We want a life-size working version of Leonardo's mechanical knight for science museums. It should be shown without its armour, so that visitors can follow his ropes and pulleys from the waist to the hands. The works should look of his time, and the support should stay in the background. We expect to build two a year. It's a mid-priced exhibit: cost matters, but not above clarity and safety. The museum's own workshop has a lathe, a small mill and hand tools, so parts that wear should be bought off the shelf or have simple shapes.

A visitor presses a button outside the railing. The arms then swing at least 45 degrees at the shoulder, up and down in under ten seconds, and always come to rest lowered. They carry a 0.5 kg sword and a 0.7 kg shield. A busy day means a couple of hundred presses. If the power fails with the arms up, nothing may drop. Sooner or later somebody will climb in and pull on the shield or push at the shoulders. Allow 200 N for that, without the knight tipping or breaking.

The bay is a dry hall, 1.5 m wide and 0.7 m deep, with lights hanging at 2.2 m. All of the knight has to stay inside that, also while it moves. Keep the total under 100 kg. The floor is uneven concrete, and you may drill it. There's 230 V at the wall. The visitors' pedestal already exists, with a lit start button and a stop, and takes five wires. Staff need another stop on the exhibit itself, at hand height. They must be able to get at the electrics without moving the figure, and to take the figure off its base without undoing single wires.

## Design

## What the hall and the visitors ask

Two cases size the structure. 200 N backward at the shoulders, 1.65 m above the floor, is 330 N m on the base. 200 N forward on the shield loads the shoulder joint sideways. The daily load is smaller: I estimate 9 N m at each shoulder for arm and weapon.

The arms must swing 45 degrees, hold without power, and leave the works open to view.

## Where the motion comes from

| Choice | Taken | Alternative | Why the alternative loses |
|---|---|---|---|
| Drive | one gear motor on a waist drum | a motor for each shoulder and hand | four drives, wires across moving joints, and ropes that only pretend to work |
| Holding | self-locking worm, 50:1 | planetary gear with a brake | the arms pull about 11 N m on the drum, so a failed brake drops them |
| Hand motion | groove in the drum | a screw-shaped groove | needs a rotary axis; a groove in a tilted plane has flat flanks |
| Support | post behind the figure | legs alone | 200 N × 1.45 m = 290 N m would go into an 18 mm plywood deck |
| Stability | two floor anchors | ballast | see below |

With the centre of mass over the plinth's middle, 340 mm ahead of the rear feet, 80 kg resists with 785 N × 0.34 m = 267 N m. The missing 63 N m needs 19 kg of ballast, which brings the total to 99 kg with no margin. Two M8 anchors behind the plinth do it instead. The figure's weight lies somewhat behind the plinth's middle, so I estimate 550 N on each.

## From drum to shoulders

Each lift rope winds on a 50 mm barrel and runs over an inner pulley to the arm's 84 mm head. With 10 mm rope the working radii are 30 and 47 mm. The drum turns 84 degrees between its switches, so a shoulder swings 84 × 30/47 = 54 degrees. Winding lifts the arm; its weight lowers it.

- **Torque needed:** 9 N m / 0.047 m = 191 N in a rope; 191 N × 0.030 m × 2 = 11.5 N m on the drum. With the groove I estimate 14 N m.
- **Torque given:** 22 N m, the worm box's rating. The controller's current limit holds the motor to it.
- **Speed:** 230 rpm / 50 is 28 degrees per second unloaded. At a mean of 23, up and down takes 2 × 84/23 = 7.3 s.
- **Stall:** 22 N m / 0.030 m = 733 N if one rope takes everything. Its pressed stop holds 2 kN.
- **Shaft:** the 14 mm stub in the worm box sees 84 MPa at 22 N m, counting only the 11 mm core under its keyway.

A ribbed saddle clamps each rope on the arm. Slackened, and with its lock screw taken out of the rope, it lets the rope through to set the arm or take up stretch. Limit switches end the stroke, and steel pins stop the drum 3 degrees beyond them.

## From groove to hands

The groove lies in a plane tilted 30 degrees. Two equal rings, turned face to face, each form one flank. A stud on the chest sector stands in the groove and rocks the sector 18 degrees each way. The stud leans in the groove by up to 42 degrees, so a bare pin would touch at a point. It ends in a 9 mm ball inside an acetal slipper, 12.8 mm wide in a 13 mm groove, whose sides lie flat on the flanks.

The sector drives the horned lever one to one: module 3, 32 teeth, centres 96 mm apart. Each horn rises and falls by about 55 mm. A 2 mm wire runs from it over the head to the hand and bends the elbow as the arm lifts.

## Arms that survive a pull

Each arm turns on two 6204 bearings on a 20 mm pin. At its longest setting the lowered hand is about 0.57 m from the pin. A forward pull acts 14 degrees off the pin's axis, so 200 N gives 194 N × 0.57 m = 111 N m. The pin sees 111 000/785 = 141 MPa, which suits quenched and tempered 42CrMo4. The bearings' centres are 22 mm apart, so each takes 5.0 kN. At the shield's lower tip, 0.71 m from the pin, the same pull gives 194 N × 0.71 m = 138 N m: 176 MPa in the pin and 6.3 kN on each bearing. That is a quarter more than the static rating of a 6004, 5.0 kN; a 6204 has 6.55 kN. A wider pair would need a thicker arm. The arm's head is bored to 47 mm and keeps a 1 mm lip behind the bearings, on which the pull puts only 194 N.

While the arm is lowered, a push backward goes another way: a steel rod behind the elbow meets a skid on the frame. If a rope goes slack, the rod swings against a rubber buffer.

## Post, frame and base

The post is a 45 × 3 mm tube. If it took the whole shoulder push, its bending moment at the socket's top would be 200 N × 1.385 m = 277 N m, or 71 MPa on 3 900 mm³. The torso is a bolted ladder of solid aluminium bars. Each leg, bolted at pelvis and foot, is a rigid triangle. A pocket from behind takes 1.2 kg out of each shin. Six levelling feet deal with the floor, as far as the anchor studs reach.

The bracket at the pelvis is open behind, and a strap with two screws closes it round the post. A closed ring would have to rise 256 mm to clear the post's top, and the head would reach 1 947 + 256 = 2 203 mm, among the lights. With the strap off, the figure rises 25 mm and comes off forward. The motor's cable therefore runs in front of the post.

## Pieces at two a year

No tooling pays at this volume. Shapes start from bar, tube, plate and sheet, with holes made in simple jigs.

| Pieces | Material | Process |
|---|---|---|
| Base rails, post, socket | steel S235 | sawn, drilled; the base is welded |
| Post plates, pads, tabs | steel S235 | laser-cut |
| Plinth case | veneered plywood | routed, glued |
| Ladder bars, legs, arm links, waist plates | aluminium 6061-T6 | milled |
| Drum ends, rings, core | aluminium 6061-T6 | turned; groove flank milled |
| Sector, lever | aluminium 6061-T6 | milled |
| Lever gear | aluminium 6061-T6 | turned, hobbed |
| Drum shaft, shoulder pins, chest studs | 42CrMo4 | turned |
| Elbow pins, stop rods | steel S355 | turned or sawn, then welded |
| Discs, cheeks, inner pulleys | teak | routed or turned |
| Rollers, slipper | acetal | turned, milled |
| Sword, shield | aluminium 7075-T6 | laser-cut, painted |
| Electrics tray, mains cover | galvanised steel | laser-cut, bent |

Bought: gear motor, worm box, 6004 and 6204 bearings, flanged polymer bushes, 24 V 150 W supply, switches, polyester rope and stainless wire.

A hand press with dies goes to the museum with the knight. A new lift rope or hand wire needs it for its stop, sleeve or ferrule.

## Wires stay off the moving joints

Mains ends under a steel cover on a tray that draws out of the plinth's back. One seven-core cable climbs inside the post to the stop button's box, 1.09 m above the floor. The figure's harness plugs in there. The post's stop, the pedestal's stop and the hatch switch are in series with the coils of two relays that feed the motor.

## Building and servicing it

1. Weld the base and screw in its feet, slide in the tray, and lower the case over the frame. Packers take up its play.
2. Set the post and draw in its cable while the top is open.
3. Bolt up ladder and legs on the bench, bring them to the post from the front, lower them 25 mm onto its top, screw on the strap, and bolt down the feet.
4. Slide in the waist unit; then fit chest, pulleys and arms.
5. Thread and set ropes and wires, set the switches and test the stops; in the hall, level the base and anchor it.

## Check against the brief

| Target | Verdict |
|---|---|
| Shoulder swing of 45° | met, 54° |
| Up and down in 10 s | met, 7.3 s |
| Arms rest lowered | to be tested; the controller parks them after each run |
| No drop without power | to be tested; the worm box is specified as self-locking |
| Sword 0.5 kg, shield 0.7 kg | met, about 14 of 22 N m by estimate |
| Height 2.2 m | met, 1.95 m; above its 0.2 m plinth the figure is life-size, 1.75 m |
| Width 1.5 m | met, 2 × (287 + 209 + 105 + 44) = 1 290 mm over the raised elbows |
| Depth 0.7 m | met, 570 mm |
| 100 kg | met by estimate, 80 kg; to be weighed |
| 200 N without tipping | to be tested, and only with the anchors set |
| 200 N without breaking | to be tested; post and shoulder pin have reserve, the shoulder bearings little: a pull at the shield's lower tip, 0.71 m from the pin at the longest setting, puts about 6.3 kN on each, against a static rating of 6.55 kN. The mid-arm lap, held by one M6 screw 20 mm from its pin, has no sum yet and needs one before release |
| 200 presses a day | life to be tested; a counter logs the cycles |
| Safe with somebody inside the railing | not shown; gears and ropes are open, and the pedestal can still start them. A risk assessment must settle guards or a sensor that blocks the start before release |
| Stop at hand height, five-wire pedestal | met, 1.09 m above the floor and a five-pin socket |
| Access to electrics | missed unless the bay is open behind: the figure stays put, but drawing the tray right out takes 0.4 m behind the plinth, and the bay leaves 0.28 m (change 1) |
| Figure comes off without undoing wires | met, one plug; with the strap off it rises 25 mm, to 1.97 m, and comes off forward below the lights |
| Wearing parts | met for bearings, bushes, rollers and slipper, and for ropes and wires with the press supplied; missed for sector and lever gear, which need a shop that cuts gears (change 2) |
| Uneven floor, 230 V | 230 V met, a mains inlet; floor not shown: the six levelling feet have 20 mm of travel, but the anchor studs as drawn allow only 7 mm. Measure the bay's floor, and order longer studs if it needs more |
| Works of his time, support in the background | to be tested with visitors; teak, ropes and pulleys are in view, the post stands behind |
| Mid-priced | not costed; the parts list has to be priced before release |

One trade-off I accept, and one point still open:

- The mid-arm pose can be reset by 8 degrees each way, but opening it means cutting a new hand wire.
- The motor's winding resistance must be measured on the first unit before release, since it sets the braking current.

Two changes are still missing from the model below, and both hold up its release:

1. Ask the museum whether staff can get behind the bay. If not, the tray must draw out at the front, behind a screwed panel, and its plugs and cables need a new layout.
2. Make sector and lever gear from stock 32-tooth gears. Their hubs have to be worked out to suit the bushes, the carrier and the horned lever.

design.py (build123d, millimetres) builds the pieces and their assembly, and ends with product, the parts list, where each made piece names the folder of its shop programs. Its other words: bodies: what moves as one, the first standing still; joins: how the copies of a body hold; joints: a tree, each at 0 in the pose drawn; after: joints that move first; flexible: thin and springy; stops: copies that meet at the end of a range; loops: pins that close a linkage; couples: gears, screws, belts and cables; followers: pushed along until they touch; cables: drawn only; order: each copy with the way it comes from, and how far; show: about six seconds of the product at work; stands: false if it is held, hung or bolted down; mounted: what a wall, door or bench holds; comes_out: pulls right out; in_place: wound, tied or threaded where it sits; yearly: how many are made in a year; spec: the ratings, loads, sizes and flows of such a product; drives: what moves each axis; tools: tool points with their payload; unit: two parts of one bought reducer or screw; harnesses: wires and cables with their ends, holds and runs, cut to length. Part 1 of 5:

FILE: design.py
"""Leonardo's mechanical knight, a life-size museum automaton on its plinth.

One worm gear motor rocks the waist drum. Its barrels wind the ropes that lift the arms; its groove rocks the
chest sector and the horned lever, whose wires carry the hands. Sizes and places are in the figure's own frame,
its left at +x and its back at +y; FACING turns it as it stands in the hall.
"""
from functools import cache
from math import acos, asin, atan, atan2, cos, degrees, hypot, pi, radians, sin, tan

from build123d import *


# ---------------------------------------------------------------- sizes

# Screws, by thread
PITCH = {2: 0.4, 3: 0.5, 4: 0.7, 5: 0.8, 6: 1, 8: 1.25, 10: 1.5, 12: 1.5}
CLEARANCE = {3: 3.4, 4: 4.5, 5: 5.5, 6: 6.6, 8: 9}
COUNTERBORE = {5: 9.5, 6: 11, 8: 14.5}
CAP_HEAD = {2: 3.8, 3: 5.5, 4: 7, 5: 8.5, 6: 10, 8: 13}
CAP_KEY = {2: 1.5, 3: 2.5, 4: 3, 5: 4, 6: 5, 8: 6}
LOW_KEY = {3: 2, 4: 2.5, 5: 3, 6: 4}
BUTTON_HEAD = {3: 5.7, 4: 7.6, 5: 9.5, 6: 10.5}
NUT = {4: (7, 3.2), 8: (13, 6.8)}  # across flats, height
WASHER = {3: (3.2, 7, 0.5), 6: (6.4, 12, 1.6), 8: (8.4, 16, 1.6)}
TOOTHED_WASHER, RING_LUG_T = {4: (4.3, 8, 0.5), 6: (6.4, 11, 0.7)}, 0.9
RIVET_HOLE, RIVET_HEAD, RIVET_L, RIVET_THREAD, CLINCH_HOLE = 9, (9.9, 0.6), 13.9, 6.5, 4.2  # M6 rivet nut, M3 clinch nut
COUNTERSINK = 2.24  # ISO 10642 head, in thread diameters
LEAD_IN = 0.5
THREAD, CAP_THREAD = 15, 11  # depth of a blind M6, and of the M5 under a cap
WOOD_PLAY, POST_PLAY = 0.4, 0.4
CORNER = 6.5  # inside corners that a 12 mm cutter leaves
RUN, SLIP = 0.04, 0.02  # off a running shaft, off a located one
PRESS = {6: 0.03, 8: 0.04, 10: 0.04, 18: 0.05, 20: 0.06}  # on a pressed shaft, by its diameter
BEARING, BEARING_RELIEF = (20, 27, 42, 12), 4  # 6004: bore, inner ring, outside, width
SEAT_PRESS, WOOD_PRESS = 0.015, 0.1  # off an N7 bearing seat, off the seat of a bush in wood

# Plinth
DECK_Z, PLINTH_W, PLINTH_FRONT, PLINTH_BACK = 200, 1084, -290, 130
PLINTH_D, PLINTH_Y = PLINTH_BACK - PLINTH_FRONT, (PLINTH_BACK + PLINTH_FRONT) / 2
PLY, REBATE, FLOOR_GAP, TEE_NUT_D = 18, 9, 4, 8
WALL_H = DECK_Z - PLY + REBATE - FLOOR_GAP
HATCH_W, HATCH_H, HATCH_GAP = 180, 156, 1
CASE_SCREW_Y, HATCH_SCREW_Y = 130, 55  # from the middle of the side
PANEL_NOTCH, POST_NOTCH = (-330, 366, 156), (0, 210, 96)  # x, width, height in the back wall; the tray draws out through the first
SPANNER_NOTCH = (156, 56, 14)  # from the middle of the side, width, height: the way to a leveller
PACKER_W, PACKER_T, PACKER_SLOT = 28, 3, 11  # the case drops over the frame with play; packers are picked to fill it
STRIKER, STRIKER_FOOT, STRIKER_TIP, STRIKER_SCREWS = (12, 0.5), 30, 8, (-24, -9)  # the leaf on the hatch that presses its switch
STRIKER_BEND, STRIKER_FREE, STRIKER_R, STRIKER_NOTCH = 22, 5, 2, (56, 9)  # as it sits; free, it stands 4 mm further out at the roller

# Base frame and post
RAIL, RAIL_WALL, RAIL_R, RAIL_Z = 40, 3, 6, 44  # square tube
RAIL_TOP, RAIL_Y = RAIL_Z + RAIL / 2, (-250, 90)
RAIL_L, CROSS_L, STUB_L = PLINTH_W - 2 * (PLY + PACKER_T), RAIL_Y[1] - RAIL_Y[0] - RAIL, 170
PAD_T, PAD_W, LEVELLER_X, STUB_LEVELLER = 10, 30, 490, 20
LEVELLER_H, LEVELLER_D, LEVELLER_STUD, STUD_HOLE = 14, 30, 30, 12
ANCHOR_AT, ANCHOR_TAB_L, ANCHOR_HOLE, ANCHOR = (140, 168), 100, 11, (8, 40)  # behind the plinth, where the floor is drilled through the tab
RUNNER, RUNNER_X = (20, 376, 8), (-500, -160)  # the tray slides on two flat bars
POST_FOOT, POST_BOLTS, POST_BOLT_HOLE, PAD_WINDOW = 200, 150, 10, 130
POST_Y, POST_D, POST_WALL, POST_Z, POST_TOP = 169, 45, 3, RAIL_TOP + 2 * PAD_T, 1469  # precision tube, EN 10305
SOCKET_D, SOCKET_WALL, SOCKET_H, SOCKET_SCREWS = 54, 4, 184, (50, 130)
SOCKET_BOSS = (14, 10)
CABLE_IN_Z, CABLE_HOLE, CABLE_D, BUSHING_L = 243, 16, 6.4, 14

# Ladder frame
BAR, BAR_DEEP, FRAME_GRIP = 25, 40, 18
PELVIS_W, PELVIS_D, PELVIS_Y, PELVIS_Z = 456, 100, 63, 1188
PELVIS_TOP, PELVIS_POCKET = PELVIS_Z + BAR, (82, 76, 76, 20)  # x, width, length, depth from below
TORSO_X, TORSO_Y = 180, 40  # inner faces and middle of the uprights
SHOULDER_BAR_W, SHOULDER_BAR_D, SHOULDER_BAR_Z = 520, 60, 1640
HEAD_X, HEAD_TOP = 107, 1940
TOP_Z, ROLLER_Z, HEAD_RUNG_H = 1913, 1812, 36
CHEST_RUNG_Y, CHEST_RUNG_H = 32.5, 40
BACK_RUNG_Y, BACK_RUNG_Z, BACK_RUNG_H = 47.5, 1462, 30
STERNUM_W, STERNUM_T = 30, 20
BRACKET_W, LOWER_BRACKET_T, LOWER_BRACKET_Y = 70, 20, 90
STRAP_Y, STRAP_SCREW_X = POST_Y + (POST_D + POST_PLAY) / 2, 29  # the strap closes the lower bracket behind the post

# Waist
DRUM_Y, DRUM_Z, DRUM_D, DRUM_L, DRUM_SEAM = -10, 1353, 156, 120, (2, 3)  # the seam: width and depth
GROOVE_SLANT, GROOVE_W, GROOVE_PHASE = 30, 13, 30  # a plane groove, which crosses the middle this far before the top
END_T, RING_BORE, CORE_D, CORE_WALL, RING_SCREW_R = 4, 116, 115.5, 4, 68
HUB_D, HUB_X, BARREL_D, BARREL_X = 90, 68, 50, 102
WAIST_DISC_D, WAIST_DISC_T, WAIST_SCREW_R = 124, 17, 36
ROPE_D, ROPE_HOLE, WIRE_D, FLARE = 10, 14, 2, 22.5
ROPE_STUD, ROPE_STUD_SHANK, ROPE_STUD_EYE, ROPE_STUD_MOUTH = (16, 18), (10, 12), (10.5, 8), 12.5  # the rope passes its eye whole
ROPE_STOP = (16, 25)  # pressed on the rope behind the eye
ROPE_X = (HUB_X + WAIST_DISC_T + BARREL_X) / 2
WAIST_PLATE_X, WAIST_PLATE_T, WAIST_PLATE_R, WAIST_BOLT_Z = 165, 20, 65, 45
SHAFT_D, DRIVE_D = BEARING[0], 14  # in the drum and in the worm box, whose bearings carry that end
KEY, KEY_X = {SHAFT_D: (6, 32, 3.5, 2.8), DRIVE_D: (5, 50, 3, 2.3)}, (-80, 80, 145)  # DIN 6885 A: width, length, depth in shaft and hub
SPACER_D, SPACER_T, STACK_PLAY = 25, 2.5, 0.5
NECK_D, NECK_X, SWITCH_CAM_D, SWITCH_CAM_T = 36, 131, 52, 14
SWITCH_CAM_X = WAIST_PLATE_X - SPACER_T - STACK_PLAY - SWITCH_CAM_T
LOBE_R, LOBE_DWELL, LOBE_RAMP, LOBE_TRIP = 30, 6, 30, 9.7  # half the dwell, the ramps' slope, the angle off its middle at which a switch opens
FINGER_W, FINGER_L, STOP_PIN, STOP_PIN_R, STOP_PIN_SEAT = 12, 44, (8, 28), 38, 12  # the drum's hard stops
HOOD_R, HOOD_H, HOOD_WALL, HOOD_EDGE = 50, 21, 3, 3  # the boss on the left plate, which shuts in the hard stops
HOOD_BACK, HOOD_NOTCH, HOOD_GAP, HOOD_SCREW, HOOD_BOSS_D = 27, (14, 5), 2, (3, 44), 10  # notched over the switch slides
WAIST_STROKE, OVERRUN = (-12, 72), 3  # from switch to switch, and on to each hard stop
WAIST_RANGE = (WAIST_STROKE[0] - OVERRUN, WAIST_STROKE[1] + OVERRUN)
BARREL_ROPE_R, TAIL_LOOP_R, ROPE_TIE = (BARREL_D + ROPE_D) / 2, {1: 55, -1: 68}, (90, -4, 1443)

# Drive
WORM_RATIO, WORM_CENTRES, WORM_D, WHEEL_D = 50, 30, 13, 46
BOX_T, BOX_HALF, BOX_BELOW, BOX_FLANGE, BOX_BOLTS = 58, 40, 57, 55, 46  # worm box of size 30
BOX_SPIGOT, BOX_HUB = (55, 2), (25, 63)
ADAPTER, ADAPTER_BOLTS = (56, 80, 12), (40, 64)
MOTOR_GEAR, MOTOR_CAN, MOTOR_BOSS, MOTOR_SHAFT = (56, 50), (52, 92), (32, 4), (12, 32, 25)  # diameter, length, length of the flat
MOTOR_FLAT, MOTOR_PCD, MOTOR_THREAD, MOTOR_TAB_R, MOTOR_END = 1, 44, 10, 0.33 * MOTOR_CAN[0], MOTOR_GEAR[1] + MOTOR_CAN[1]
COVER_T, COVER_W, COVER_FRONT, COVER_BACK, COVER_BEND = 1.5, 61, 60, 35, 2

# Chest
SECTOR_Z, MODULE, TEETH, BACKLASH, SECTOR_GAPS = 1511, 3, 32, 0.2, 14
LEVER_Z, GEAR_D = SECTOR_Z + MODULE * TEETH, MODULE * (TEETH + 2)
SECTOR_T, CARRIER_T, TAIL_L, TAIL_W, TAIL_FLANK = 8, 14, 71, 24, (27.5, -32)
SECTOR_SCREWS = [(0, 35), (36, 0), (-36, 0), (14, -43), (-14, -43)]
CHEST_BACK, CHEST_HUB = 3, SECTOR_T + CARRIER_T
FOLLOWER_R, FOLLOWER_NECK, FOLLOWER_CONE, FOLLOWER_COLLAR, FOLLOWER_SHANK = 90, (5.2, 3), 5, (12, 5), (8, 12)  # the neck tapers to the ball's middle
FOLLOWER_BALL, BALL_PLAY = 9, 0.1
SLIPPER, SLIPPER_TOP, SLIPPER_MOUTH, SLIPPER_VENT = (16, GROOVE_W - 0.2, 8.5), 3, 8.6, 5  # it slides in the groove, snapped on the ball
GEAR_FACE, GEAR_BOSS = 12, 10
LEVER_T, LEVER_R, LEVER_SHOULDER_R, LEVER_BORE, LEVER_SCREW_R = 8, 39, 49, 40, 31
HORN, HORN_R, WIRE_CLAMP_AT, WIRE_CLAMP_L = (88, 135), 15, 23, 12
HORN_PIN_D, HORN_PIN_SEAT, HORN_SPOOL, HORN_FLANGE, HORN_WIRE_Z = 6, 6, (10, 7), (22, 2), -5  # the wire's loop can't pass the flange
LEVER_CROWN, LEVER_CROTCH, LEVER_STEM = (0, 128), (36, 121), [(19, 45), (23.5, 75), (33, 96), (58, 114)]
JOURNAL, BUSH_D, BUSH_L, BUSH_FLANGE, BUSH_T, END_PLAY = 10, 12, 7, 18, 1, 0.2  # flanged bush
CAP_D, CAP_T, CAP_GRIP, SPIGOT = 36, 8, 3, 3

# Head
WIRE_X, TOP_OUT = 67, 69
FORK_R, FORK_W, TOP_PULLEY_D, TOP_PULLEY_W, TOP_WIRE_R = 34, 56, 64, 22, 29
TOP_GAP = TOP_PULLEY_W + 2 * (BUSH_T + END_PLAY)
TOP_PIN_HEAD, TOP_PIN_END, TOP_COVER_D, TOP_COVER_T, TOP_COVER_SCREW_R = (40, 3), 8, 60, 4, 23
ROLLER_D, ROLLER_W, ROLLER_PITCH, ROLLER_BACK, ROLLER_STUD_D = 35, 22.6, 37, 22, 20
INNER_X, INNER_D, INNER_W, INNER_BACK, INNER_STUD_D = 104.5, 66, 33, 51, 24
INNER_SPIGOT, INNER_PLAY = (16, 30), END_PLAY + WOOD_PLAY
INNER_ROPE, INNER_GROOVE = (27, INNER_W / 2), (18, 35)  # the rope's radius and place from the back; width and flare for a rope that enters 18 degrees aslant
SHEAVE_W, SHEAVE_WIRE_R, SHEAVE_GROOVE, SHEAVE_LIP = 20, 28, (7, 35), 3  # width and flare for a hand wire that leaves 12 degrees aslant
SHEAVE_BACK = INNER_BACK + INNER_W + 2 * BUSH_T + INNER_PLAY / 2
INNER_FRONT = SHEAVE_BACK + SHEAVE_W + BUSH_T + INNER_PLAY / 2
KEEPER_D, KEEPER_GAP, KEEPER_COLLAR, KEEPER_JOURNAL, KEEPER_THREAD = 8, 0.6, (14, 48), 5, 6.5  # it shuts rope and wire in their grooves
KEEPER_X, KEEPER_ROLLER_W = INNER_X - (INNER_D + KEEPER_D) / 2 - KEEPER_GAP, 18
KEEPER_BACK, KEEPER_FRONT = (SHEAVE_BACK + (SHEAVE_W + k * (KEEPER_ROLLER_W + END_PLAY)) / 2 for k in (-1, 1))

# Arms
SHOULDER, ARM_LEAN = (287, -78, 1655), 14
UPPER_L, LOWER_L, FOREARM_L = 220, 195, 205
UPPER_OUT, MID_BEND, ELBOW_BEND = 24, 47.5, {1: 24.5, -1: 50.5}
LINK_W, LINK_T, HEAD_R, KNUCKLE_R, FOREARM_T, TONGUE_T, TONGUE_R = 36, 38, 42, 33, 28, 18, 28
ELBOW_GAP, LAP_R = TONGUE_T + 2 * BUSH_T + END_PLAY, KNUCKLE_R + 5
LUG_X, LUG_W, LUG_T, LUG_GAP, UPPER_LUGS, LOWER_LUGS = 46, 24, 24, 13, (74, 158), (54, 138)
LINK_POCKET, FOREARM_WALL = (20, 30), 5  # width and depth, from behind
LINK_SLOT, UPPER_MARKS, LOWER_MARKS = (8, 4, 24, 3), (146, 141), (66, 72)  # x, width, length, depth; screw and slot beside the disc, from the pivot
ARM_ROLLER_D, ROPE_ROLLER_D, ARM_ROLLER_W, ROLLER_PIN_D, ROLLER_BORE, ROLLER_PIN_HEAD = 42, 18, 12, 6, 6.2, (21, 5)
ROLLER_PIN_L, ROLLER_PIN_THREAD = LUG_T + END_PLAY / 2, 10  # its screw seats on its end, and leaves the fork unloaded
CHEEK_D, CHEEK_T, SHOULDER_CHEEK_D, CHEEK_OFFSET, DOWEL_R = 75, 15, 110, 11, 34
CHEEK_BORE, CHEEK_DOWEL = 28, 6
TAB_R, TAB_L, TAB_D, TAB_T, TAB_RISE, TAB_PILOT = 58, 14, 16, 4, 8, 2.1
ARM_DISC_T, UPPER_DISC, LOWER_DISC, ARM_ROPE_X = 16, (122, 107), (140, 86), 38  # diameter, and top from the pivot
DISC_PLATE_T, DISC_GROOVE, DISC_PILOT = 4, (4.2, 2), 2.5
ARM_PLATE, ARM_PLATE_SCREW = (68, 60), (24, 28)
SHOULDER_BEARING, SHOULDER_RELIEF, SHOULDER_COLLAR = (BEARING[0], 29, 47, 14), 6, 26  # 6204
BEARING_GAP, SLEEVE_L = 8, 17
BEARING_Z = BEARING_GAP / 2 + SHOULDER_BEARING[3]
BOSS_D, BOSS_FACE, BOSS_PIN, BOSS_SCREW_X = 50, -36, 20, 17
OUTRIGGER_T, OUTRIGGER_R, OUTRIGGER_Z, OUTRIGGER_L, OUTRIGGER_SCREW_X = 12, 36, 1648, 80, (220, 246)
ARM_PIN_BORE, ARM_PIN_HEAD, ARM_PIN_SEAT = 6, 20, 8
ELBOW_JOURNAL, ELBOW_BUSH_L, ELBOW_HEAD, ELBOW_FLANGE, ELBOW_DOWEL, ELBOW_DOWEL_R = 18, 9, 34, (40, 3), (4, 16), 13
CLAMP_R, CLAMP_SWING, CLAMP_GRIP = 20, 8, 11
EYE_AT, EYE_H, EYE_RING, FERRULE_AT, FERRULE_L = (100, 178), 10.5, (7.75, 2.25), 18, 9  # from the elbow
ROPE_TAIL, ROPE_END = {1: 75, -1: 45}, (15, 15)  # the elbow draws the tail back through its eye, which its end sleeve can't pass
SHOULDER_ROPE_R, LUG_ROPE_X, ROPE_SAG = HEAD_R + ROPE_D / 2, LUG_X - (ROPE_ROLLER_D + ROPE_D) / 2, {1: (36, 50), -1: (47, 135)}
SADDLE, SADDLE_R, SADDLE_GROOVE, SADDLE_SCREW = (20, 36, 10), 40.5, (12, 3), 11.5  # slackened, it lets the rope through to set the arm
SADDLE_GAP, SADDLE_FURROW = 1.5, (4, 1.5, 6)  # left for tightening; width, depth and pitch of the furrows between its ribs
SHOULDER_RATIO, ELBOW_RATIO = BARREL_ROPE_R / SHOULDER_ROPE_R, {1: 2.35, -1: 1.05}  # to the drum; to the lever, on whose wire the hand hangs as the arm rises
STOP_ROD_D, STOP_ROD_WALL, STOP_ROD_L, STOP_Z, BUFFER_Y, BUFFER = 25, 2.5, 167, 1281, 31, (20, 15)
SKID = (90, 16, 35)
GRIP_L, GRIP_DOWEL, GRIP_DOWEL_Y = {1: 30, -1: 16}, 4, 11
WEAPON_T, FACE_T, WEAPON_SCREW_Y = {1: 3, -1: 5}, 0.5, 12  # a bonded face covers the screws; a weapon comes off with its grip
SWORD_TIP, SWORD_LEAN = (-139, 1602), 6
SWORD_BLADE = [(0, 0), (11, -20), (20, -47), (26, -108)]
SWORD_GUARD, SWORD_HILT, SWORD_POMMEL = (30, 66, -438, -446), [(24, -496), (15, -538), (14, -565)], (30, 17, -579)
SHIELD_TOP, SHIELD_LEAN = (133, 1370), 10
SHIELD_CHIEF, SHIELD_FLANK = [(0, 0), (66, -35), (131, -59)], [(132, -135), (108, -261), (76, -316), (0, -386)]

# Legs
LEG_X, HIP, ANKLE_Y, ANKLE_H = 150, (35, 1143), {1: 24, -1: -10}, 93
THIGH_L, SHIN_L, LEG_W, LEG_D, LEG_CHAMFER, LEG_RUNOUT = 305, 555, 40, 50, 5, 50
JOINT_R, LEG_TONGUE, LEG_FORK, LEG_PIN = 38, 15.8, 16.2, 12
LEG_POCKET = (24, 42)  # width and depth, from behind
HIP_NECK, HIP_SCREW_Y = 44, 12
ROUND_T, ROUND_SCREW_R, LEG_CAP, LEG_CAP_SPIGOT = 17, 29, (46, 2), 16
LEG_DISC_D, ANKLE_DISC_D, LEG_DISC_T, LEG_ROPE_R = 155, 140, 18, 55
THIGH_DISCS, SHIN_DISCS = (63, 196), (102, 256, 410)  # tops, from the pivot above
LEG_PLATE_W, LEG_PLATE_SCREW = 84, (31, 34)
FOOT_TOP = [(-264, 16), (-235, 25), (-200, 30), (-75, 30)]  # from the ankle and the sole
HEEL, INSTEP, FOOT_BOLT_Y, FOOT_H, FOOT_EDGE = 26, -26, (-150, -112), FOOT_TOP[-1][1], 3
TOE_SCREW_Y, TOE_SCREW, TOE_PILOT = -196, (4, 45), 2.8
ROPE_SOCKET, SOCKET_FLOOR, INSTEP_ROPE = (24, 30), 4, (-95, 15)
HIP_EYE_X, HIP_ROPE_HOLE = 172, {1: (62, 0), -1: (0, -LEG_ROPE_R)}  # the left one leads the rope round the shield

# Electrics
TRAY_X, TRAY_FRONT, PANEL_Y, PANEL_H, TRAY_T = (-510, -150), -264, 110, 86, 2
TRAY_SCREW_Y = 75  # both screws lie behind the hatch
TRAY_Z, PANEL_Z = RAIL_TOP + RUNNER[2] + TRAY_T, 115
INLET_X, KNOB_X, COUNTER_X, JOG_X, PEDESTAL_X, DRIVE_X = -425, -330, -290, -248, -220, -180
INLET_CUT, STOP_HOLE, SOCKET_HOLE, JOG_HOLE = (27.5, 47.5), 22.3, 16.2, 6.2  # IEC C14, 22 mm button, M16 tail of an M12 socket, M6 bush
SOCKET_FLANGE, SOCKET_TAIL, SOCKET_CUPS, PLUG_THREAD, PLUG_L = (20, 4), 15, 4, 8.5, 46  # M12, IEC 61076-2-101
SUPPLY, SUPPLY_AT, SUPPLY_HOLES, SUPPLY_STEP, TERMINAL_PITCH = (159, 97, 30), (-405, -140), (117, 77), 17, 9.5
GUARD_W, GUARD_H, GUARD_Y, GUARD_T, GUARD_FOOT, GUARD_LIP = 99, 74, (-92, 105.5), 1, 14, 4  # the cover over all that carries mains
GUARD_SCREW_X, GUARD_SCREW_Y, GUARD_NOTCH = 58, (-60, 80), (-24, 10, 24)  # y, width and height of the way out for the 24 V wires
BOARD, BOARD_AT, BOARD_HOLES, STANDOFF_H = (130, 84, 1.6), (-240, -50), (120, 74), 10
COUNTER_CUT, COUNTER_L, KNOB = (45, 22.2), 50, (25, 22.5, 11)  # for a DIN 48 x 24 bezel; DIN 319 C: diameter, height, thread
JOG, JOG_BUSH, JOG_PITCH, JOG_LUG = (13.2, 7.9, 9.7), 8.9, 4.7, 4
EARTH_AT, EARTH_LUGS, FRAME_EARTH_Y = [(-400, 35), (-190, -235)], (2, 1), 20
STATION_Z, STATION_BOX, STATION_BASE_H, STATION_WALL = 1090, (68, 106, 53), 27, 2.5  # the stop button's box on the post
STATION_SEAT, STATION_OUT, STATION_CABLE_Y, STATION_SCREW, STATION_SEAT_SCREW_Y = (50, 76, 15), 30, -26, (20, 27), (-8, 28)
LID_SCREWS, LID_GRIP, LID_THREAD = (56, 94), 20, 12
SWITCH, SWITCH_HOLES, SWITCH_HINGE, SWITCH_PRESSED = (19.8, 10.2, 6.4), 9.5, (-8.6, 7.6, 3.2), 13.7  # V4 roller switch, which works at 14.5
SWITCH_LUGS, SWITCH_LUG_END, CLIP_LOOP = {"COM": -8, "NO": 0.8, "NC": 8}, 9.3, (-10.5, 0, 3.7)
INLET_TABS, SUPPLY_STRIP = {"L": (4, 17.5, -24), "N": (-4, 17.5, -24), "PE": (0, -11.5, -24)}, (77.5, -12, 13)
TIE_MOUNT, TIE_MOUNTS = (19, 4.5), [(-420, 0, -90), (-320, -150, -90), (-325, -205, -110), (-405, -238, 180), (-468, -150, 90)]  # x, y, the wires' way
SWITCH_SWING, SWITCH_LEVERS, SWITCH_ROLLER_X = 12.5, (0.4, 0, 12.3), 7  # down limit, up limit and hatch, as they stand
SWITCH_ROLLER, SWITCH_ROLLER_R = (16, 3.4), 2.4  # on its lever
SLIDE, SLIDE_SCREW_X, SLIDE_SET = (44, 16, 4), 15, 3  # each limit switch is set toward the cam in two slots

# ---------------------------------------------------------------- places

SIDES = (1, -1)  # left, right
LEFT, BACK, UP = Vector(1, 0, 0), Vector(0, 1, 0), Vector(0, 0, 1)
STAND, HANG = (Align.CENTER, Align.CENTER, Align.MIN), (Align.CENTER, Align.CENTER, Align.MAX)
FLIP, FACING = Rot(180, 0, 0), Rot(0, 0, -90)


def seat(origin, way, x=None):
    """The place at origin whose z axis points along way."""
    return Plane(origin, x_dir=x or (BACK if abs(way.X) > 0.9 else LEFT), z_dir=way).location


def lift(places, z):
    return [p * Pos(0, 0, z) for p in places]


def each(places, inner):
    return [p * q for p in places for q in inner]


def ring(radius, angles, z=0):
    return [Rot(0, 0, a) * Pos(radius, 0, z) for a in angles]


def corners(w, h, z=0):
    return [Pos(i * w / 2, j * h / 2, z) for i in SIDES for j in SIDES]


def faces(z0, z1):
    """The two ends of a bore, each looking outward."""
    return [Pos(0, 0, z1), Pos(0, 0, z0) * FLIP]


def leg_pose(side):
    """Hip, knee and ankle of a leg whose foot stands flat on the deck."""
    run, drop = ANKLE_Y[side] - HIP[0], HIP[1] - DECK_Z - ANKLE_H
    span, slope = hypot(run, drop), degrees(atan2(run, drop))
    at_hip = degrees(acos((THIGH_L**2 + span**2 - SHIN_L**2) / (2 * THIGH_L * span)))
    at_ankle = degrees(acos((SHIN_L**2 + span**2 - THIGH_L**2) / (2 * SHIN_L * span)))
    hip = Pos(side * LEG_X, *HIP) * Rot(slope - at_hip, 0, 0)
    return hip, hip * Pos(0, 0, -THIGH_L) * Rot(at_hip + at_ankle, 0, 0), Pos(side * LEG_X, ANKLE_Y[side], DECK_Z + ANKLE_H)


def sector_angle(drum):
    """Where the groove holds the sector when the drum has turned so far."""
    k = tan(radians(GROOVE_SLANT)) * sin(radians(drum - GROOVE_PHASE))
    return degrees(asin(k * (SECTOR_Z - DRUM_Z) / FOLLOWER_R / hypot(1, k)) - atan(k))


CHEST_RANGE = [round(sector_angle(a) - sector_angle(0) + k / 2, 1) for a, k in zip(WAIST_RANGE, (-1, 1))]
HIPS, KNEES, ANKLES = (list(places) for places in zip(*map(leg_pose, SIDES)))
ARMS = [Pos(s * SHOULDER[0], *SHOULDER[1:]) * Rot(90 - ARM_LEAN, 0, 0) for s in SIDES]
UPPERS = [p * Rot(0, 0, s * UPPER_OUT) for p, s in zip(ARMS, SIDES)]
LOWERS = [p * Pos(0, -UPPER_L) * Rot(0, 0, -s * MID_BEND) for p, s in zip(UPPERS, SIDES)]
ELBOWS = [p * Pos(0, -LOWER_L) for p in LOWERS]
FOREARMS = [p * Rot(0, 0, -s * ELBOW_BEND[s]) for p, s in zip(ELBOWS, SIDES)]
HANDS = [p * Pos(0, -FOREARM_L, FOREARM_T / 2) for p in FOREARMS]
GRIPS = [seat(p.position, -BACK) for p in HANDS]
ARM_AXIS = ARMS[0].z_axis.direction
CHEEK_Z = LINK_T / 2 + CHEEK_T
ARM_PIN_Z = CHEEK_Z + WOOD_PLAY
BOSS_L = (-OUTRIGGER_T - SHOULDER[1]) / cos(radians(ARM_LEAN)) + BOSS_FACE
WAIST = seat((0, DRUM_Y, DRUM_Z), LEFT)
DRUM = WAIST * Rot(0, 0, 90 + GROOVE_PHASE)
DRUM_HALVES = [DRUM, DRUM * FLIP]
BOX = WAIST * Pos(0, 0, BOX_T / 2 - WAIST_PLATE_X)
WORM = seat(BOX.position - WORM_CENTRES * UP, BACK)
MOTOR = WORM * Pos(0, 0, BOX_FLANGE + ADAPTER[2])
CHEST = [seat((0, 0, z), -BACK) for z in (SECTOR_Z, LEVER_Z)]
SECTOR, GEAR = (p * Pos(0, 0, CHEST_BACK) * Rot(0, 0, s * sector_angle(0)) for p, s in zip(CHEST, SIDES))
LEVER = GEAR * Pos(0, 0, CHEST_HUB + GEAR_BOSS)
BALL = SECTOR * Pos(0, -FOLLOWER_R, CARRIER_T / 2)
GROOVE = DRUM * Rot(GROOVE_SLANT, 0, 0)
GROOVE_AXIS = GROOVE.z_axis.direction
GROOVE_WAY = GROOVE_AXIS.cross(BALL.position - DRUM.position)
SLIPPER_PLACE = seat(BALL.position, GROOVE_WAY.cross(GROOVE_AXIS), GROOVE_WAY)
HORNS = [LEVER * Pos(s * HORN[0], HORN[1]) for s in SIDES]
TOPS = [seat((s * WIRE_X, -TOP_OUT, TOP_Z), s * LEFT) for s in SIDES]
ROLLERS = [seat((s * WIRE_X + k * ROLLER_PITCH / 2, 0, ROLLER_Z), -BACK) for s in SIDES for k in SIDES]
INNERS = [seat((s * INNER_X, 0, SHOULDER_BAR_Z + BAR / 2), -BACK) for s in SIDES]
KEEPERS = [seat((s * KEEPER_X, 0, SHOULDER_BAR_Z + BAR / 2), -BACK) for s in SIDES]
SLIDES = [WAIST * Rot(0, 0, 90 + GROOVE_PHASE - a + k * LOBE_TRIP) * Pos(-k * SWITCH_ROLLER_X, -LOBE_R - SWITCH_PRESSED, WAIST_PLATE_X)
          for a, k in zip(WAIST_STROKE, SIDES)]
LIMITS = [SLIDES[0] * Pos(0, 0, -SLIDE[2] - SWITCH[2]), SLIDES[1] * Pos(0, 0, -SLIDE[2]) * Rot(0, 180, 0)]  # the lobe meets each from its hinge
HATCH_SWITCH = Pos(2 * PLY - PLINTH_W / 2 + SWITCH_PRESSED, PLINTH_Y, TRAY_Z) * Rot(0, 0, 90)
HATCH_ROLLER = (HATCH_SWITCH * Pos(*SWITCH_HINGE) * Rot(0, 0, SWITCH_SWING - SWITCH_LEVERS[2]) * Pos(*SWITCH_ROLLER)).position
STRIKER_TOUCH = HATCH_ROLLER - LEFT.rotate(Axis.Z, -STRIKER_BEND) * (SWITCH_ROLLER_R + STRIKER[1])
STRIKER_ARM = (STRIKER_TOUCH.X + PLINTH_W / 2 - PLY) / sin(radians(STRIKER_BEND))
STRIKER_PLACE = seat((PLY - PLINTH_W / 2, STRIKER_TOUCH.Y - STRIKER_ARM * cos(radians(STRIKER_BEND)), TRAY_Z + (STRIKER[0] - TRAY_T) / 2), LEFT)
STATION = seat((STATION_OUT, POST_Y, STATION_Z), LEFT)
STOP_PLACE = STATION * Pos(0, 0, STATION_BOX[2])
STATION_CABLE = STATION * Pos(0, STATION_CABLE_Y, STATION_WALL)
FIGURE_SOCKET = STATION * seat((0, STATION_BOX[1] / 2, 14), BACK)
LEG_AXES = [p * Rot(0, 90, 0) for leg in zip(HIPS, each(HIPS, [Pos(0, 0, -THIGH_L)]), each(KNEES, [Pos(0, 0, -SHIN_L)])) for p in leg]
LEG_ROUNDS = each(LEG_AXES, faces(-LEG_W / 2, LEG_W / 2))
LEG_DISCS = [p * Pos(0, 0, -s - LEG_DISC_T) for hip, knee in zip(HIPS, KNEES) for p, tops in ((hip, THIGH_DISCS), (knee, SHIN_DISCS)) for s in tops]
ARM_DISCS = [p * Pos(0, -disc[1] - ARM_DISC_T) * Rot(-90, 0, 0) for links, disc in ((UPPERS, UPPER_DISC), (LOWERS, LOWER_DISC)) for p in links]

# Screwed joints
TORSO_FOOT = [seat((s * (TORSO_X + BAR / 2), TORSO_Y + k * 10, PELVIS_TOP), -UP) for s in SIDES for k in SIDES]
TORSO_HEAD = [seat((s * (TORSO_X + BAR / 2), TORSO_Y + k * 10, SHOULDER_BAR_Z), UP) for s in SIDES for k in SIDES]
HEAD_FOOT = [seat((s * (HEAD_X + BAR / 2), BAR_DEEP / 2 + k * 10, SHOULDER_BAR_Z + BAR), -UP) for s in SIDES for k in SIDES]
TOP_RUNG, ROLLER_RUNG, CHEST_RUNG, BACK_RUNG = (
    [seat((s * x, y, z + k * h / 4), s * LEFT) for s in SIDES for k in SIDES]
    for x, y, z, h in (
        (HEAD_X, BAR / 2, TOP_Z, HEAD_RUNG_H),
        (HEAD_X, BAR / 2, ROLLER_Z, HEAD_RUNG_H),
        (TORSO_X, CHEST_RUNG_Y, SECTOR_Z, CHEST_RUNG_H),
        (TORSO_X, BACK_RUNG_Y, BACK_RUNG_Z, BACK_RUNG_H),
    )
)
STERNUM_TOP = [seat((0, STERNUM_T / 2, SHOULDER_BAR_Z), UP)]
STERNUM_FOOT = [seat((0, STERNUM_T, SECTOR_Z + k * 12), BACK) for k in SIDES]
FORK_JOINT = [seat((s * WIRE_X + k * 16, 0, TOP_Z), BACK) for s in SIDES for k in SIDES]
UPPER_BRACKET_JOINT = [seat((k * 22, BACK_RUNG_Y + BAR / 2, BACK_RUNG_Z), -BACK) for k in SIDES]
LOWER_BRACKET_JOINT = [seat((k * 22, LOWER_BRACKET_Y, PELVIS_TOP), -UP) for k in SIDES]
STRAP_JOINT = [seat((k * STRAP_SCREW_X, STRAP_Y, PELVIS_TOP + LOWER_BRACKET_T / 2), BACK) for k in SIDES]
HIP_JOINT = [seat((s * LEG_X, HIP[0] + k * HIP_SCREW_Y, PELVIS_Z), UP) for s in SIDES for k in SIDES]
FRAME_JOINTS = (TORSO_FOOT + TORSO_HEAD + HEAD_FOOT + TOP_RUNG + ROLLER_RUNG + CHEST_RUNG + BACK_RUNG + STERNUM_TOP + STERNUM_FOOT
                + UPPER_BRACKET_JOINT + LOWER_BRACKET_JOINT + HIP_JOINT + STRAP_JOINT)
OUTRIGGER_JOINT = [seat((s * x, 0, OUTRIGGER_Z), BACK) for s in SIDES for x in OUTRIGGER_SCREW_X]
INNER_JOINT, KEEPER_JOINT = each(INNERS, [FLIP]), each(KEEPERS, [FLIP])
BOSS_JOINT = [seat((p * Pos(k * BOSS_SCREW_X, 0, BOSS_FACE - BOSS_L)).position, BACK) for p in ARMS for k in SIDES]
SKID_JOINT = [seat((s * (TORSO_X + BAR), TORSO_Y + (BAR_DEEP - SKID[1]) / 2, STOP_Z + k * 9), -s * LEFT) for s in SIDES for k in SIDES]
BUFFERS = [seat((s * (TORSO_X + BAR), BUFFER_Y, STOP_Z), s * LEFT) for s in SIDES]
WAIST_JOINT = [seat((s * TORSO_X, TORSO_Y, DRUM_Z + k * WAIST_BOLT_Z), s * LEFT) for s in SIDES for k in SIDES]
HOOD_JOINT = [WAIST * Pos(HOOD_SCREW[0], k * HOOD_SCREW[1], WAIST_PLATE_X) for k in SIDES]
BOX_JOINT = each([BOX * FLIP], corners(BOX_BOLTS, BOX_BOLTS, BOX_T / 2))
ADAPTER_JOINT = each([WORM], corners(*ADAPTER_BOLTS, BOX_FLANGE))
MOTOR_JOINT = each([MOTOR * FLIP], ring(MOTOR_PCD / 2, (45, 135, 225, 315)))
COVER_JOINT = [seat(BOX.position + Vector(k * 16, 20, z), way) for z, way in ((BOX_HALF, UP), (-BOX_BELOW, -UP)) for k in SIDES]
RING_JOINT = ring(RING_SCREW_R, (200, 270, 340), DRUM_L / 2 - END_T)
WAIST_DISC_JOINT = ring(WAIST_SCREW_R, (0, 120, 240))
SECTOR_JOINT = [Pos(x, y) for x, y in SECTOR_SCREWS]
LEVER_JOINT = ring(LEVER_SCREW_R, (30, 150, 270))
TOP_COVER_JOINT = ring(TOP_COVER_SCREW_R, (60, 180, 300))
ROUND_JOINT = ring(ROUND_SCREW_R, (30, 210))
ARM_PLATE_JOINT = [Pos(k * ARM_PLATE_SCREW[0], -ARM_PLATE_SCREW[1]) * FLIP for k in SIDES]
LEG_PLATE_JOINT = [Pos(k * LEG_PLATE_SCREW[0], LEG_PLATE_SCREW[1]) * FLIP for k in SIDES]
GRIP_DOWELS = each(HANDS, [Pos(0, GRIP_DOWEL_Y)])
WEAPON_JOINT = [p * Pos(0, k * WEAPON_SCREW_Y, GRIP_L[s]) for p, s in zip(GRIPS, SIDES) for k in SIDES]
FOOT_JOINT = each(ANKLES, [Pos(0, y, -ANKLE_H) for y in FOOT_BOLT_Y])
TOE_JOINT = each(ANKLES, [Pos(0, TOE_SCREW_Y, -ANKLE_H)])
STRIKER_JOINT = [STRIKER_PLACE * Pos(x, 0) for x in STRIKER_SCREWS]
SWITCH_JOINT = [Pos(k * SWITCH_HOLES / 2, 0) for k in SIDES]
LIMIT_JOINT = each(each(lift(SLIDES, -SLIDE[2]), SWITCH_JOINT), [FLIP])
SLIDE_JOINT = each(SLIDES, [Pos(k * SLIDE_SCREW_X, 0) * FLIP for k in SIDES])
SADDLE_JOINT = [Pos(0, k * SADDLE_SCREW) for k in SIDES]
CLIP_JOINT = [seat((WAIST_PLATE_X, TORSO_Y + 13, DRUM_Z + CLIP_LOOP[0]), -LEFT, -UP),
              seat((BRACKET_W / 2, POST_Y + CLIP_LOOP[0], PELVIS_TOP + LOWER_BRACKET_T / 2), LEFT, -BACK)]
POST_JOINT = each([Pos(0, POST_Y, RAIL_TOP + PAD_T)], corners(POST_BOLTS, POST_BOLTS))
CASE_JOINT = [seat((s * (PLINTH_W / 2 - PLY), PLINTH_Y + k * CASE_SCREW_Y, RAIL_Z), s * LEFT) for s in SIDES for k in SIDES]
HATCH_JOINT = [seat((PLY - PLINTH_W / 2, PLINTH_Y + k * HATCH_SCREW_Y, RAIL_Z), -LEFT) for k in SIDES]
TRAY_JOINT = [Pos(RUNNER_X[0], PLINTH_Y + k * TRAY_SCREW_Y, TRAY_Z - TRAY_T) for k in SIDES]
SUPPLY_PLACE = Pos(*SUPPLY_AT, TRAY_Z) * Rot(0, 0, 90)
SUPPLY_JOINT = each([SUPPLY_PLACE * FLIP], corners(*SUPPLY_HOLES))
BOARD_JOINT = each([Pos(*BOARD_AT, TRAY_Z)], corners(*BOARD_HOLES))
GUARD_JOINT = [Pos(SUPPLY_AT[0] + k * GUARD_SCREW_X, y, TRAY_Z) for k in SIDES for y in GUARD_SCREW_Y]
STATION_JOINT = [STATION * Pos(k * STATION_SCREW[0], k * STATION_SCREW[1]) for k in SIDES]
STATION_SEAT_JOINT = [STATION * Pos(0, y, POST_D / 2 - STATION_OUT) for y in STATION_SEAT_SCREW_Y]
LID_JOINT = each([STATION], corners(*LID_SCREWS, STATION_BASE_H))
SOCKET_PINS = {n: lift([*ring(4, [360 * k / (n - 1) for k in range(n - 1)]), Pos()], -SOCKET_TAIL - SOCKET_CUPS) for n in (5, 8)}
EARTHS, FRAME_EARTH = [Pos(x, y, TRAY_Z) for x, y in EARTH_AT], Pos(-POST_BOLTS / 2, FRAME_EARTH_Y, RAIL_TOP + RIVET_HEAD[1])
EARTH_WASHERS = [p * Pos(0, 0, z) for p, n in zip(EARTHS, EARTH_LUGS) for z in (0, TOOTHED_WASHER[4][2] + NUT[4][1] + n * RING_LUG_T)]
RIVET_NUTS = lift(CASE_JOINT + HATCH_JOINT, -PACKER_T) + lift([FRAME_EARTH], -RIVET_HEAD[1])
LEVELLERS = [Pos(s * LEVELLER_X, y, LEVELLER_H) for y in RAIL_Y for s in SIDES]
LEVELLERS += [Pos(s * POST_BOLTS / 2, RAIL_Y[1] + RAIL / 2 + STUB_L - STUB_LEVELLER, LEVELLER_H) for s in SIDES]
ANCHORS = [Pos(s * ANCHOR_AT[0], ANCHOR_AT[1]) * Rot(0, 0, s * 90) for s in SIDES]
ANCHOR_JOINT = each(ANCHORS, faces(LEVELLER_H, LEVELLER_H + PAD_T))  # a nut on each face, set after levelling
POST_HOLE = [seat((-SOCKET_D / 2, POST_Y, CABLE_IN_Z), -LEFT)]
POST_SCREWS = [seat((0, POST_Y + POST_D / 2, z), BACK) for z in (*(POST_Z + z for z in SOCKET_SCREWS), PELVIS_TOP + LOWER_BRACKET_T / 2, BACK_RUNG_Z - 4)]
WAIST_DISCS = lift(DRUM_HALVES, HUB_X) + lift([DRUM * FLIP], -BARREL_X - WAIST_DISC_T)
SWITCH_CAM = DRUM * Pos(0, 0, SWITCH_CAM_X)
STOP_PIN_OFF = degrees(asin((FINGER_W + STOP_PIN[0]) / 2 / STOP_PIN_R))
STOP_PINS = [DRUM * p * FLIP for p in ring(STOP_PIN_R, [90 - a + k * STOP_PIN_OFF for a, k in zip(WAIST_RANGE, SIDES)], WAIST_PLATE_X)]
FOLLOWER = SECTOR * seat((0, -TAIL_L, CARRIER_T / 2), -BACK)
ELBOW_PINS = [p * Rot(0, 0, 90 + s * (MID_BEND - UPPER_OUT)) for p, s in zip(ELBOWS, SIDES)]
ELBOW_DOWELS = each(ELBOW_PINS, [Pos(ELBOW_DOWEL_R, 0, -LINK_T / 2) * FLIP])
ROD_ROOTS = lift(ELBOWS, -ARM_PIN_Z - ELBOW_FLANGE[1])
STOP_RODS = [seat(p.position, BACK) for p in ROD_ROOTS]
CHEEKS = [p * Rot(0, 0, 90 + s * (90 - TAB_RISE)) for p, s in zip(UPPERS, SIDES)]
TABS = each(CHEEKS, [Pos(TAB_R, 0, CHEEK_Z)])
BARREL_STUDS = each(DRUM_HALVES, [seat((-BARREL_D / 2, 0, ROPE_X), -LEFT)])
ROPE_ANCHORS = [WAIST * Rot(0, 0, 270 + GROOVE_PHASE) * seat((BARREL_D / 2 + ROPE_STUD_EYE[1], 0, s * ROPE_X), -BACK) for s in SIDES]
SADDLE_SEATS = [seat((s * SADDLE_R, 0, 0), s * LEFT) for s in SIDES]
SADDLES = [p * q for p, q in zip(UPPERS, lift(SADDLE_SEATS, SADDLE_GAP))]
WIRE_EYES = [p * seat((-s * LINK_W / 2, -EYE_AT[1], 0), -s * LEFT) for p, s in zip(FOREARMS, SIDES)]
ROPE_EYES = [p * seat((s * LINK_W / 2, -y, 0), s * LEFT) for p, s, y in zip(FOREARMS, SIDES, EYE_AT)]
HORN_LOOPS = [seat(p.position, Vector(s * WIRE_X, p.position.Y, ROLLER_Z) - p.position, BACK) for p, s in zip(lift(HORNS, HORN_WIRE_Z), SIDES)]
SHEAVE_WIRES = [p * Pos(-s * SHEAVE_WIRE_R, 0, SHEAVE_BACK + SHEAVE_W / 2) for p, s in zip(INNERS, SIDES)]
HAND_LOOPS = [seat(p.position, q.position - p.position, (q.position - p.position).cross(LEFT)) for p, q in zip(lift(WIRE_EYES, EYE_H + EYE_RING[0]), SHEAVE_WIRES)]
HIP_EYES = [seat((s * HIP_EYE_X, PELVIS_Y - PELVIS_D / 2, PELVIS_Z + BAR / 2), -BACK, UP) for s in SIDES]
ROPE_SOCKETS = lift(FOOT_JOINT[::2], FOOT_H)
ROPE_SOCKET_SCREW = seat((0, ROPE_SOCKET[0] / 2, ROPE_SOCKET[1] - 9), BACK)


def panel(x):
    return seat((x, PANEL_Y, PANEL_Z), BACK, -LEFT)


SOCKETS = {"Pedestal": panel(PEDESTAL_X), "Drive": panel(DRIVE_X), "Figure": FIGURE_SOCKET}
AT = {
    # base and post
    "Long rail": [Pos(0, y, RAIL_Z) for y in RAIL_Y],
    "End rail": [Pos(s * (RAIL_L - RAIL) / 2, PLINTH_Y, RAIL_Z) * Rot(0, 0, 90 + s * 90) for s in (-1, 1)],
    "Cross rail": [Pos(s * POST_BOLTS / 2, PLINTH_Y, RAIL_Z) for s in SIDES],
    "Stub rail": [Pos(s * POST_BOLTS / 2, RAIL_Y[1] + (RAIL + STUB_L) / 2, RAIL_Z) for s in SIDES],
    "Rivet nut": RIVET_NUTS,
    "Leveller pad": LEVELLERS,
    "Leveller": LEVELLERS,
    "Anchor tab": lift(ANCHORS, LEVELLER_H),
    "Floor anchor": ANCHORS,
    "Anchor washer": ANCHOR_JOINT,
    "Anchor nut": lift(ANCHOR_JOINT, WASHER[8][2]),
    "Tray runner": [Pos(x, PLINTH_Y, RAIL_TOP) for x in RUNNER_X],
    "Post pad": [Pos(0, POST_Y, RAIL_TOP)],
    "Post foot": [Pos(0, POST_Y, RAIL_TOP + PAD_T)],
    "Post socket": [Pos(0, POST_Y, POST_Z)],
    "Socket boss": lift(POST_SCREWS[:2], 1),
    "Post": [Pos(0, POST_Y, POST_Z)],
    "Post washer": lift(POST_JOINT, PAD_T),
    "Post bolt": lift(POST_JOINT, PAD_T + WASHER[8][2]),
    "Post set screw": lift(POST_SCREWS, 10),
    "Cable bushing": [STATION_CABLE],
    "Post gland": POST_HOLE,

    # plinth
    "Deck": [Pos(0, PLINTH_Y, DECK_Z)],
    "Front wall": [seat((0, PLINTH_FRONT, FLOOR_GAP), -BACK)],
    "Back wall": [seat((0, PLINTH_BACK, FLOOR_GAP), BACK, -LEFT)],
    "Left wall": [seat((PLINTH_W / 2, PLINTH_Y, FLOOR_GAP), LEFT)],
    "Right wall": [seat((-PLINTH_W / 2, PLINTH_Y, FLOOR_GAP), -LEFT, -BACK)],
    "Hatch": [seat((-PLINTH_W / 2, PLINTH_Y, FLOOR_GAP), -LEFT, -BACK)],
    "Hatch striker": [STRIKER_PLACE],
    "Striker screw": lift(STRIKER_JOINT, STRIKER[1]),
    "Packer": [p * Rot(0, 0, 90 - k * 90) for p, k in zip(RIVET_NUTS, 3 * SIDES)],
    "Case screw": lift(CASE_JOINT + HATCH_JOINT, PLY),
    "Tee nut": each(lift(FOOT_JOINT, -PLY), [FLIP]),
    # electrics
    "Tray": [Pos(sum(TRAY_X) / 2, 0, TRAY_Z - TRAY_T)],
    "Tray knob": [panel(KNOB_X)],
    "Knob screw": lift([panel(KNOB_X) * FLIP], TRAY_T),
    "Tray screw": lift(TRAY_JOINT, TRAY_T),
    "Power supply": [SUPPLY_PLACE],
    "Supply screw": lift(SUPPLY_JOINT, TRAY_T),
    "Standoff": BOARD_JOINT,
    "Controller board": [Pos(*BOARD_AT, TRAY_Z + STANDOFF_H)],
    "Board screw": lift(each(BOARD_JOINT, [FLIP]), TRAY_T) + lift(BOARD_JOINT, STANDOFF_H + BOARD[2]),
    "Cycle counter": [panel(COUNTER_X)],
    "Jog switch": [panel(JOG_X)],
    "Jog switch nut": [panel(JOG_X)],
    "Mains cover": [Pos(SUPPLY_AT[0], 0, TRAY_Z)],
    "Mains cover screw": lift(GUARD_JOINT, GUARD_T),
    "Clinch nut": lift(each(GUARD_JOINT, [FLIP]), TRAY_T),
    "Earth stud": lift(each(EARTHS, [FLIP]), TRAY_T),
    "Earth washer": EARTH_WASHERS,
    "Earth nut": lift(EARTH_WASHERS, TOOTHED_WASHER[4][2]),
    "Frame earth washer": lift([FRAME_EARTH], RING_LUG_T),
    "Frame earth screw": lift([FRAME_EARTH], RING_LUG_T + TOOTHED_WASHER[6][2]),
    "Mains inlet": [panel(INLET_X)],
    "Stop button": [STOP_PLACE],
    "Stop button nut": [STOP_PLACE],
    "Stop button contacts": [STOP_PLACE],
    "Stop box seat": [STATION],
    "Seat screw": lift(STATION_SEAT_JOINT, STATION_OUT - POST_D / 2),
    "Stop box": [STATION],
    "Stop box screw": lift(STATION_JOINT, STATION_WALL),
    "Stop box lid": [STOP_PLACE],
    "Lid screw": lift(LID_JOINT, LID_GRIP),
    **{f"{name} socket": [place] for name, place in SOCKETS.items()},
    **{f"{name} plug": lift([place], SOCKET_FLANGE[1]) for name, place in SOCKETS.items()},
    "Socket nut": [p * Pos(0, 0, -wall) * FLIP for p, wall in zip(SOCKETS.values(), (TRAY_T, TRAY_T, STATION_WALL))],
    "Microswitch": LIMITS + [HATCH_SWITCH],
    "Microswitch lever": [p * Pos(*SWITCH_HINGE) * Rot(0, 0, -a) for p, a in zip(LIMITS + [HATCH_SWITCH], SWITCH_LEVERS)],
    "Switch screw": lift(LIMIT_JOINT, SWITCH[2]),
    "Switch slide": SLIDES,
    "Slide screw": lift(SLIDE_JOINT, SLIDE[2]),
    "Hatch switch screw": lift(each([HATCH_SWITCH], SWITCH_JOINT), SWITCH[2]),
    "Tie mount": [Pos(x, y, TRAY_Z) * Rot(0, 0, a) for x, y, a in TIE_MOUNTS],
    "Cable clip": CLIP_JOINT[:1],
    "Post clip": CLIP_JOINT[1:],
    "Clip screw": lift(CLIP_JOINT, 2.4),
    # ladder frame
    "Pelvis": [Pos(0, PELVIS_Y, PELVIS_Z)],
    "Left upright": [Pos(TORSO_X + BAR / 2, TORSO_Y, PELVIS_TOP)],
    "Right upright": [Pos(-TORSO_X - BAR / 2, TORSO_Y, PELVIS_TOP)],
    "Chest rung": [Pos(0, CHEST_RUNG_Y, SECTOR_Z)],
    "Back rung": [Pos(0, BACK_RUNG_Y, BACK_RUNG_Z)],
    "Shoulder bar": [Pos(0, SHOULDER_BAR_D / 2, SHOULDER_BAR_Z + BAR / 2)],
    "Sternum": [Pos(0, STERNUM_T / 2, SECTOR_Z - CHEST_RUNG_H / 2)],
    "Left head upright": [Pos(HEAD_X + BAR / 2, BAR_DEEP / 2, SHOULDER_BAR_Z + BAR)],
    "Right head upright": [Pos(-HEAD_X - BAR / 2, BAR_DEEP / 2, SHOULDER_BAR_Z + BAR)],
    "Roller rung": [Pos(0, BAR / 2, ROLLER_Z)],
    "Top rung": [Pos(0, BAR / 2, TOP_Z)],
    "Upper post bracket": [Pos(0, POST_Y, BACK_RUNG_Z - BACK_RUNG_H / 2)],
    "Lower post bracket": [Pos(0, POST_Y, PELVIS_TOP)],
    "Post strap": [Pos(0, STRAP_Y, PELVIS_TOP)],
    "Frame screw": lift(FRAME_JOINTS, FRAME_GRIP),
    "Outrigger": [seat((s * SHOULDER[0], -OUTRIGGER_T / 2, OUTRIGGER_Z), -s * BACK, s * LEFT) for s in SIDES],
    "Outrigger screw": lift(OUTRIGGER_JOINT, 50),
    "Shoulder boss": lift(ARMS, BOSS_FACE),
    "Boss screw": lift(BOSS_JOINT, OUTRIGGER_T),
    "Skid": [Pos(s * (TORSO_X + BAR), TORSO_Y + (BAR_DEEP - SKID[1]) / 2, STOP_Z) * Rot(0, 0, 90 - s * 90) for s in SIDES],
    "Skid screw": lift(SKID_JOINT, FRAME_GRIP),
    "Buffer": BUFFERS,
    # waist
    "Left waist plate": [WAIST * Pos(0, 0, WAIST_PLATE_X)],
    "Right waist plate": [WAIST * FLIP * Pos(0, 0, WAIST_PLATE_X)],
    "Waist plate screw": lift(WAIST_JOINT, 16),
    "Shaft bearing outer ring": lift([DRUM], WAIST_PLATE_X),
    "Shaft bearing inner ring": lift([DRUM], WAIST_PLATE_X),
    "Drum shaft": [DRUM],
    "Key": [DRUM * seat((SHAFT_D / 2 - KEY[SHAFT_D][2], 0, z), LEFT, UP) for z in KEY_X],
    "Drive key": [DRUM * seat((DRIVE_D / 2 - KEY[DRIVE_D][2], 0, BOX_T / 2 - WAIST_PLATE_X), LEFT, UP)],
    "Shaft spacer": lift([DRUM], WAIST_PLATE_X - SPACER_T) + lift([DRUM * FLIP], BARREL_X),
    "Drum core": [DRUM],
    "Cam ring": DRUM_HALVES,
    "Drum end": DRUM_HALVES,
    "Ring screw": lift(each(DRUM_HALVES, RING_JOINT), END_T),
    "Waist disc": WAIST_DISCS,
    "Waist disc screw": lift(each(WAIST_DISCS, WAIST_DISC_JOINT), WAIST_DISC_T),
    "Barrel rope stud": BARREL_STUDS,
    "Rope stop": lift(ROPE_ANCHORS, ROPE_STUD[0] / 2),
    "Disc hub": [DRUM],
    "Switch cam": [SWITCH_CAM],
    "Cam set screw": [DRUM * seat((-SHAFT_D / 2 - 8, 0, x), -LEFT) for x in (SWITCH_CAM_X + SWITCH_CAM_T / 2, NECK_X + 9)],
    "Stop pin": lift(STOP_PINS, -STOP_PIN_SEAT),
    "Cam hood": lift([WAIST], WAIST_PLATE_X),
    "Hood screw": lift(HOOD_JOINT, WAIST_PLATE_T),
    "Worm box": [BOX],
    "Worm wheel": [DRUM * Pos(0, 0, BOX_T / 2 - WAIST_PLATE_X)],
    "Worm": [WORM],
    "Worm box screw": lift(BOX_JOINT, 12),
    "Motor adapter": lift([WORM], BOX_FLANGE),
    "Adapter screw": lift(ADAPTER_JOINT + MOTOR_JOINT, 6),
    "Motor gearbox": [MOTOR * FLIP * Rot(0, 0, 90)],
    "Motor": [MOTOR * FLIP * Rot(0, 0, 90)],
    "Motor shaft": [MOTOR * FLIP],
    "Drive cover": [BOX * Pos(0, 0, 1 - BOX_T / 2)],
    "Cover screw": lift(COVER_JOINT, COVER_T),
    # chest and head
    "Chest stud": CHEST,
    "Sector carrier": [SECTOR],
    "Sector": lift([SECTOR], CARRIER_T),
    "Sector screw": lift(each([SECTOR], SECTOR_JOINT), CHEST_HUB),
    "Cam follower": [FOLLOWER],
    "Follower slipper": [SLIPPER_PLACE],
    "Lever gear": [GEAR],
    "Horned lever": [LEVER],
    "Lever screw": lift(each([LEVER], LEVER_JOINT), LEVER_T),
    "Horn pin": HORNS,
    "Chest bush": each([SECTOR, GEAR], faces(0, CHEST_HUB)),
    "Chest cap": lift(CHEST, CHEST_BACK + CHEST_HUB + BUSH_T + END_PLAY),
    "Top fork": TOPS,
    "Fork screw": lift(FORK_JOINT, FRAME_GRIP),
    "Top pulley": TOPS,
    "Top bush": each(TOPS, faces(-TOP_PULLEY_W / 2, TOP_PULLEY_W / 2)),
    "Top pin": lift(each(TOPS, [FLIP]), FORK_W / 2),
    "Top cover": lift(TOPS, FORK_W / 2),
    "Top cover screw": lift(each(TOPS, TOP_COVER_JOINT), FORK_W / 2 + TOP_COVER_T),
    "Roller stud": ROLLERS,
    "Head roller": lift(ROLLERS, ROLLER_BACK + END_PLAY),
    "Roller cap": lift(ROLLERS, ROLLER_BACK + ROLLER_W + 2 * END_PLAY),
    "Inner stud": INNERS,
    "Inner stud screw": lift(INNER_JOINT, 50),
    "Inner pulley": lift(INNERS, INNER_BACK),
    "Inner bush": each(INNERS, faces(INNER_BACK, INNER_BACK + INNER_W)),
    "Wire sheave": lift(INNERS, SHEAVE_BACK),
    "Sheave bush": each(INNERS, faces(SHEAVE_BACK, SHEAVE_BACK + SHEAVE_W)),
    "Inner cap": lift(INNERS, INNER_FRONT),
    "Keeper post": KEEPERS,
    "Keeper post screw": lift(KEEPER_JOINT, 50),
    "Keeper roller": lift(KEEPERS, KEEPER_BACK + END_PLAY / 2),
    "Keeper washer": lift(KEEPERS, KEEPER_FRONT),
    "Keeper screw": lift(KEEPERS, KEEPER_FRONT + WASHER[3][2]),
    # arms
    "Shoulder pin": lift(ARMS, BOSS_FACE),
    "Shoulder bearing outer ring": each(UPPERS, faces(-BEARING_GAP / 2, BEARING_GAP / 2)),
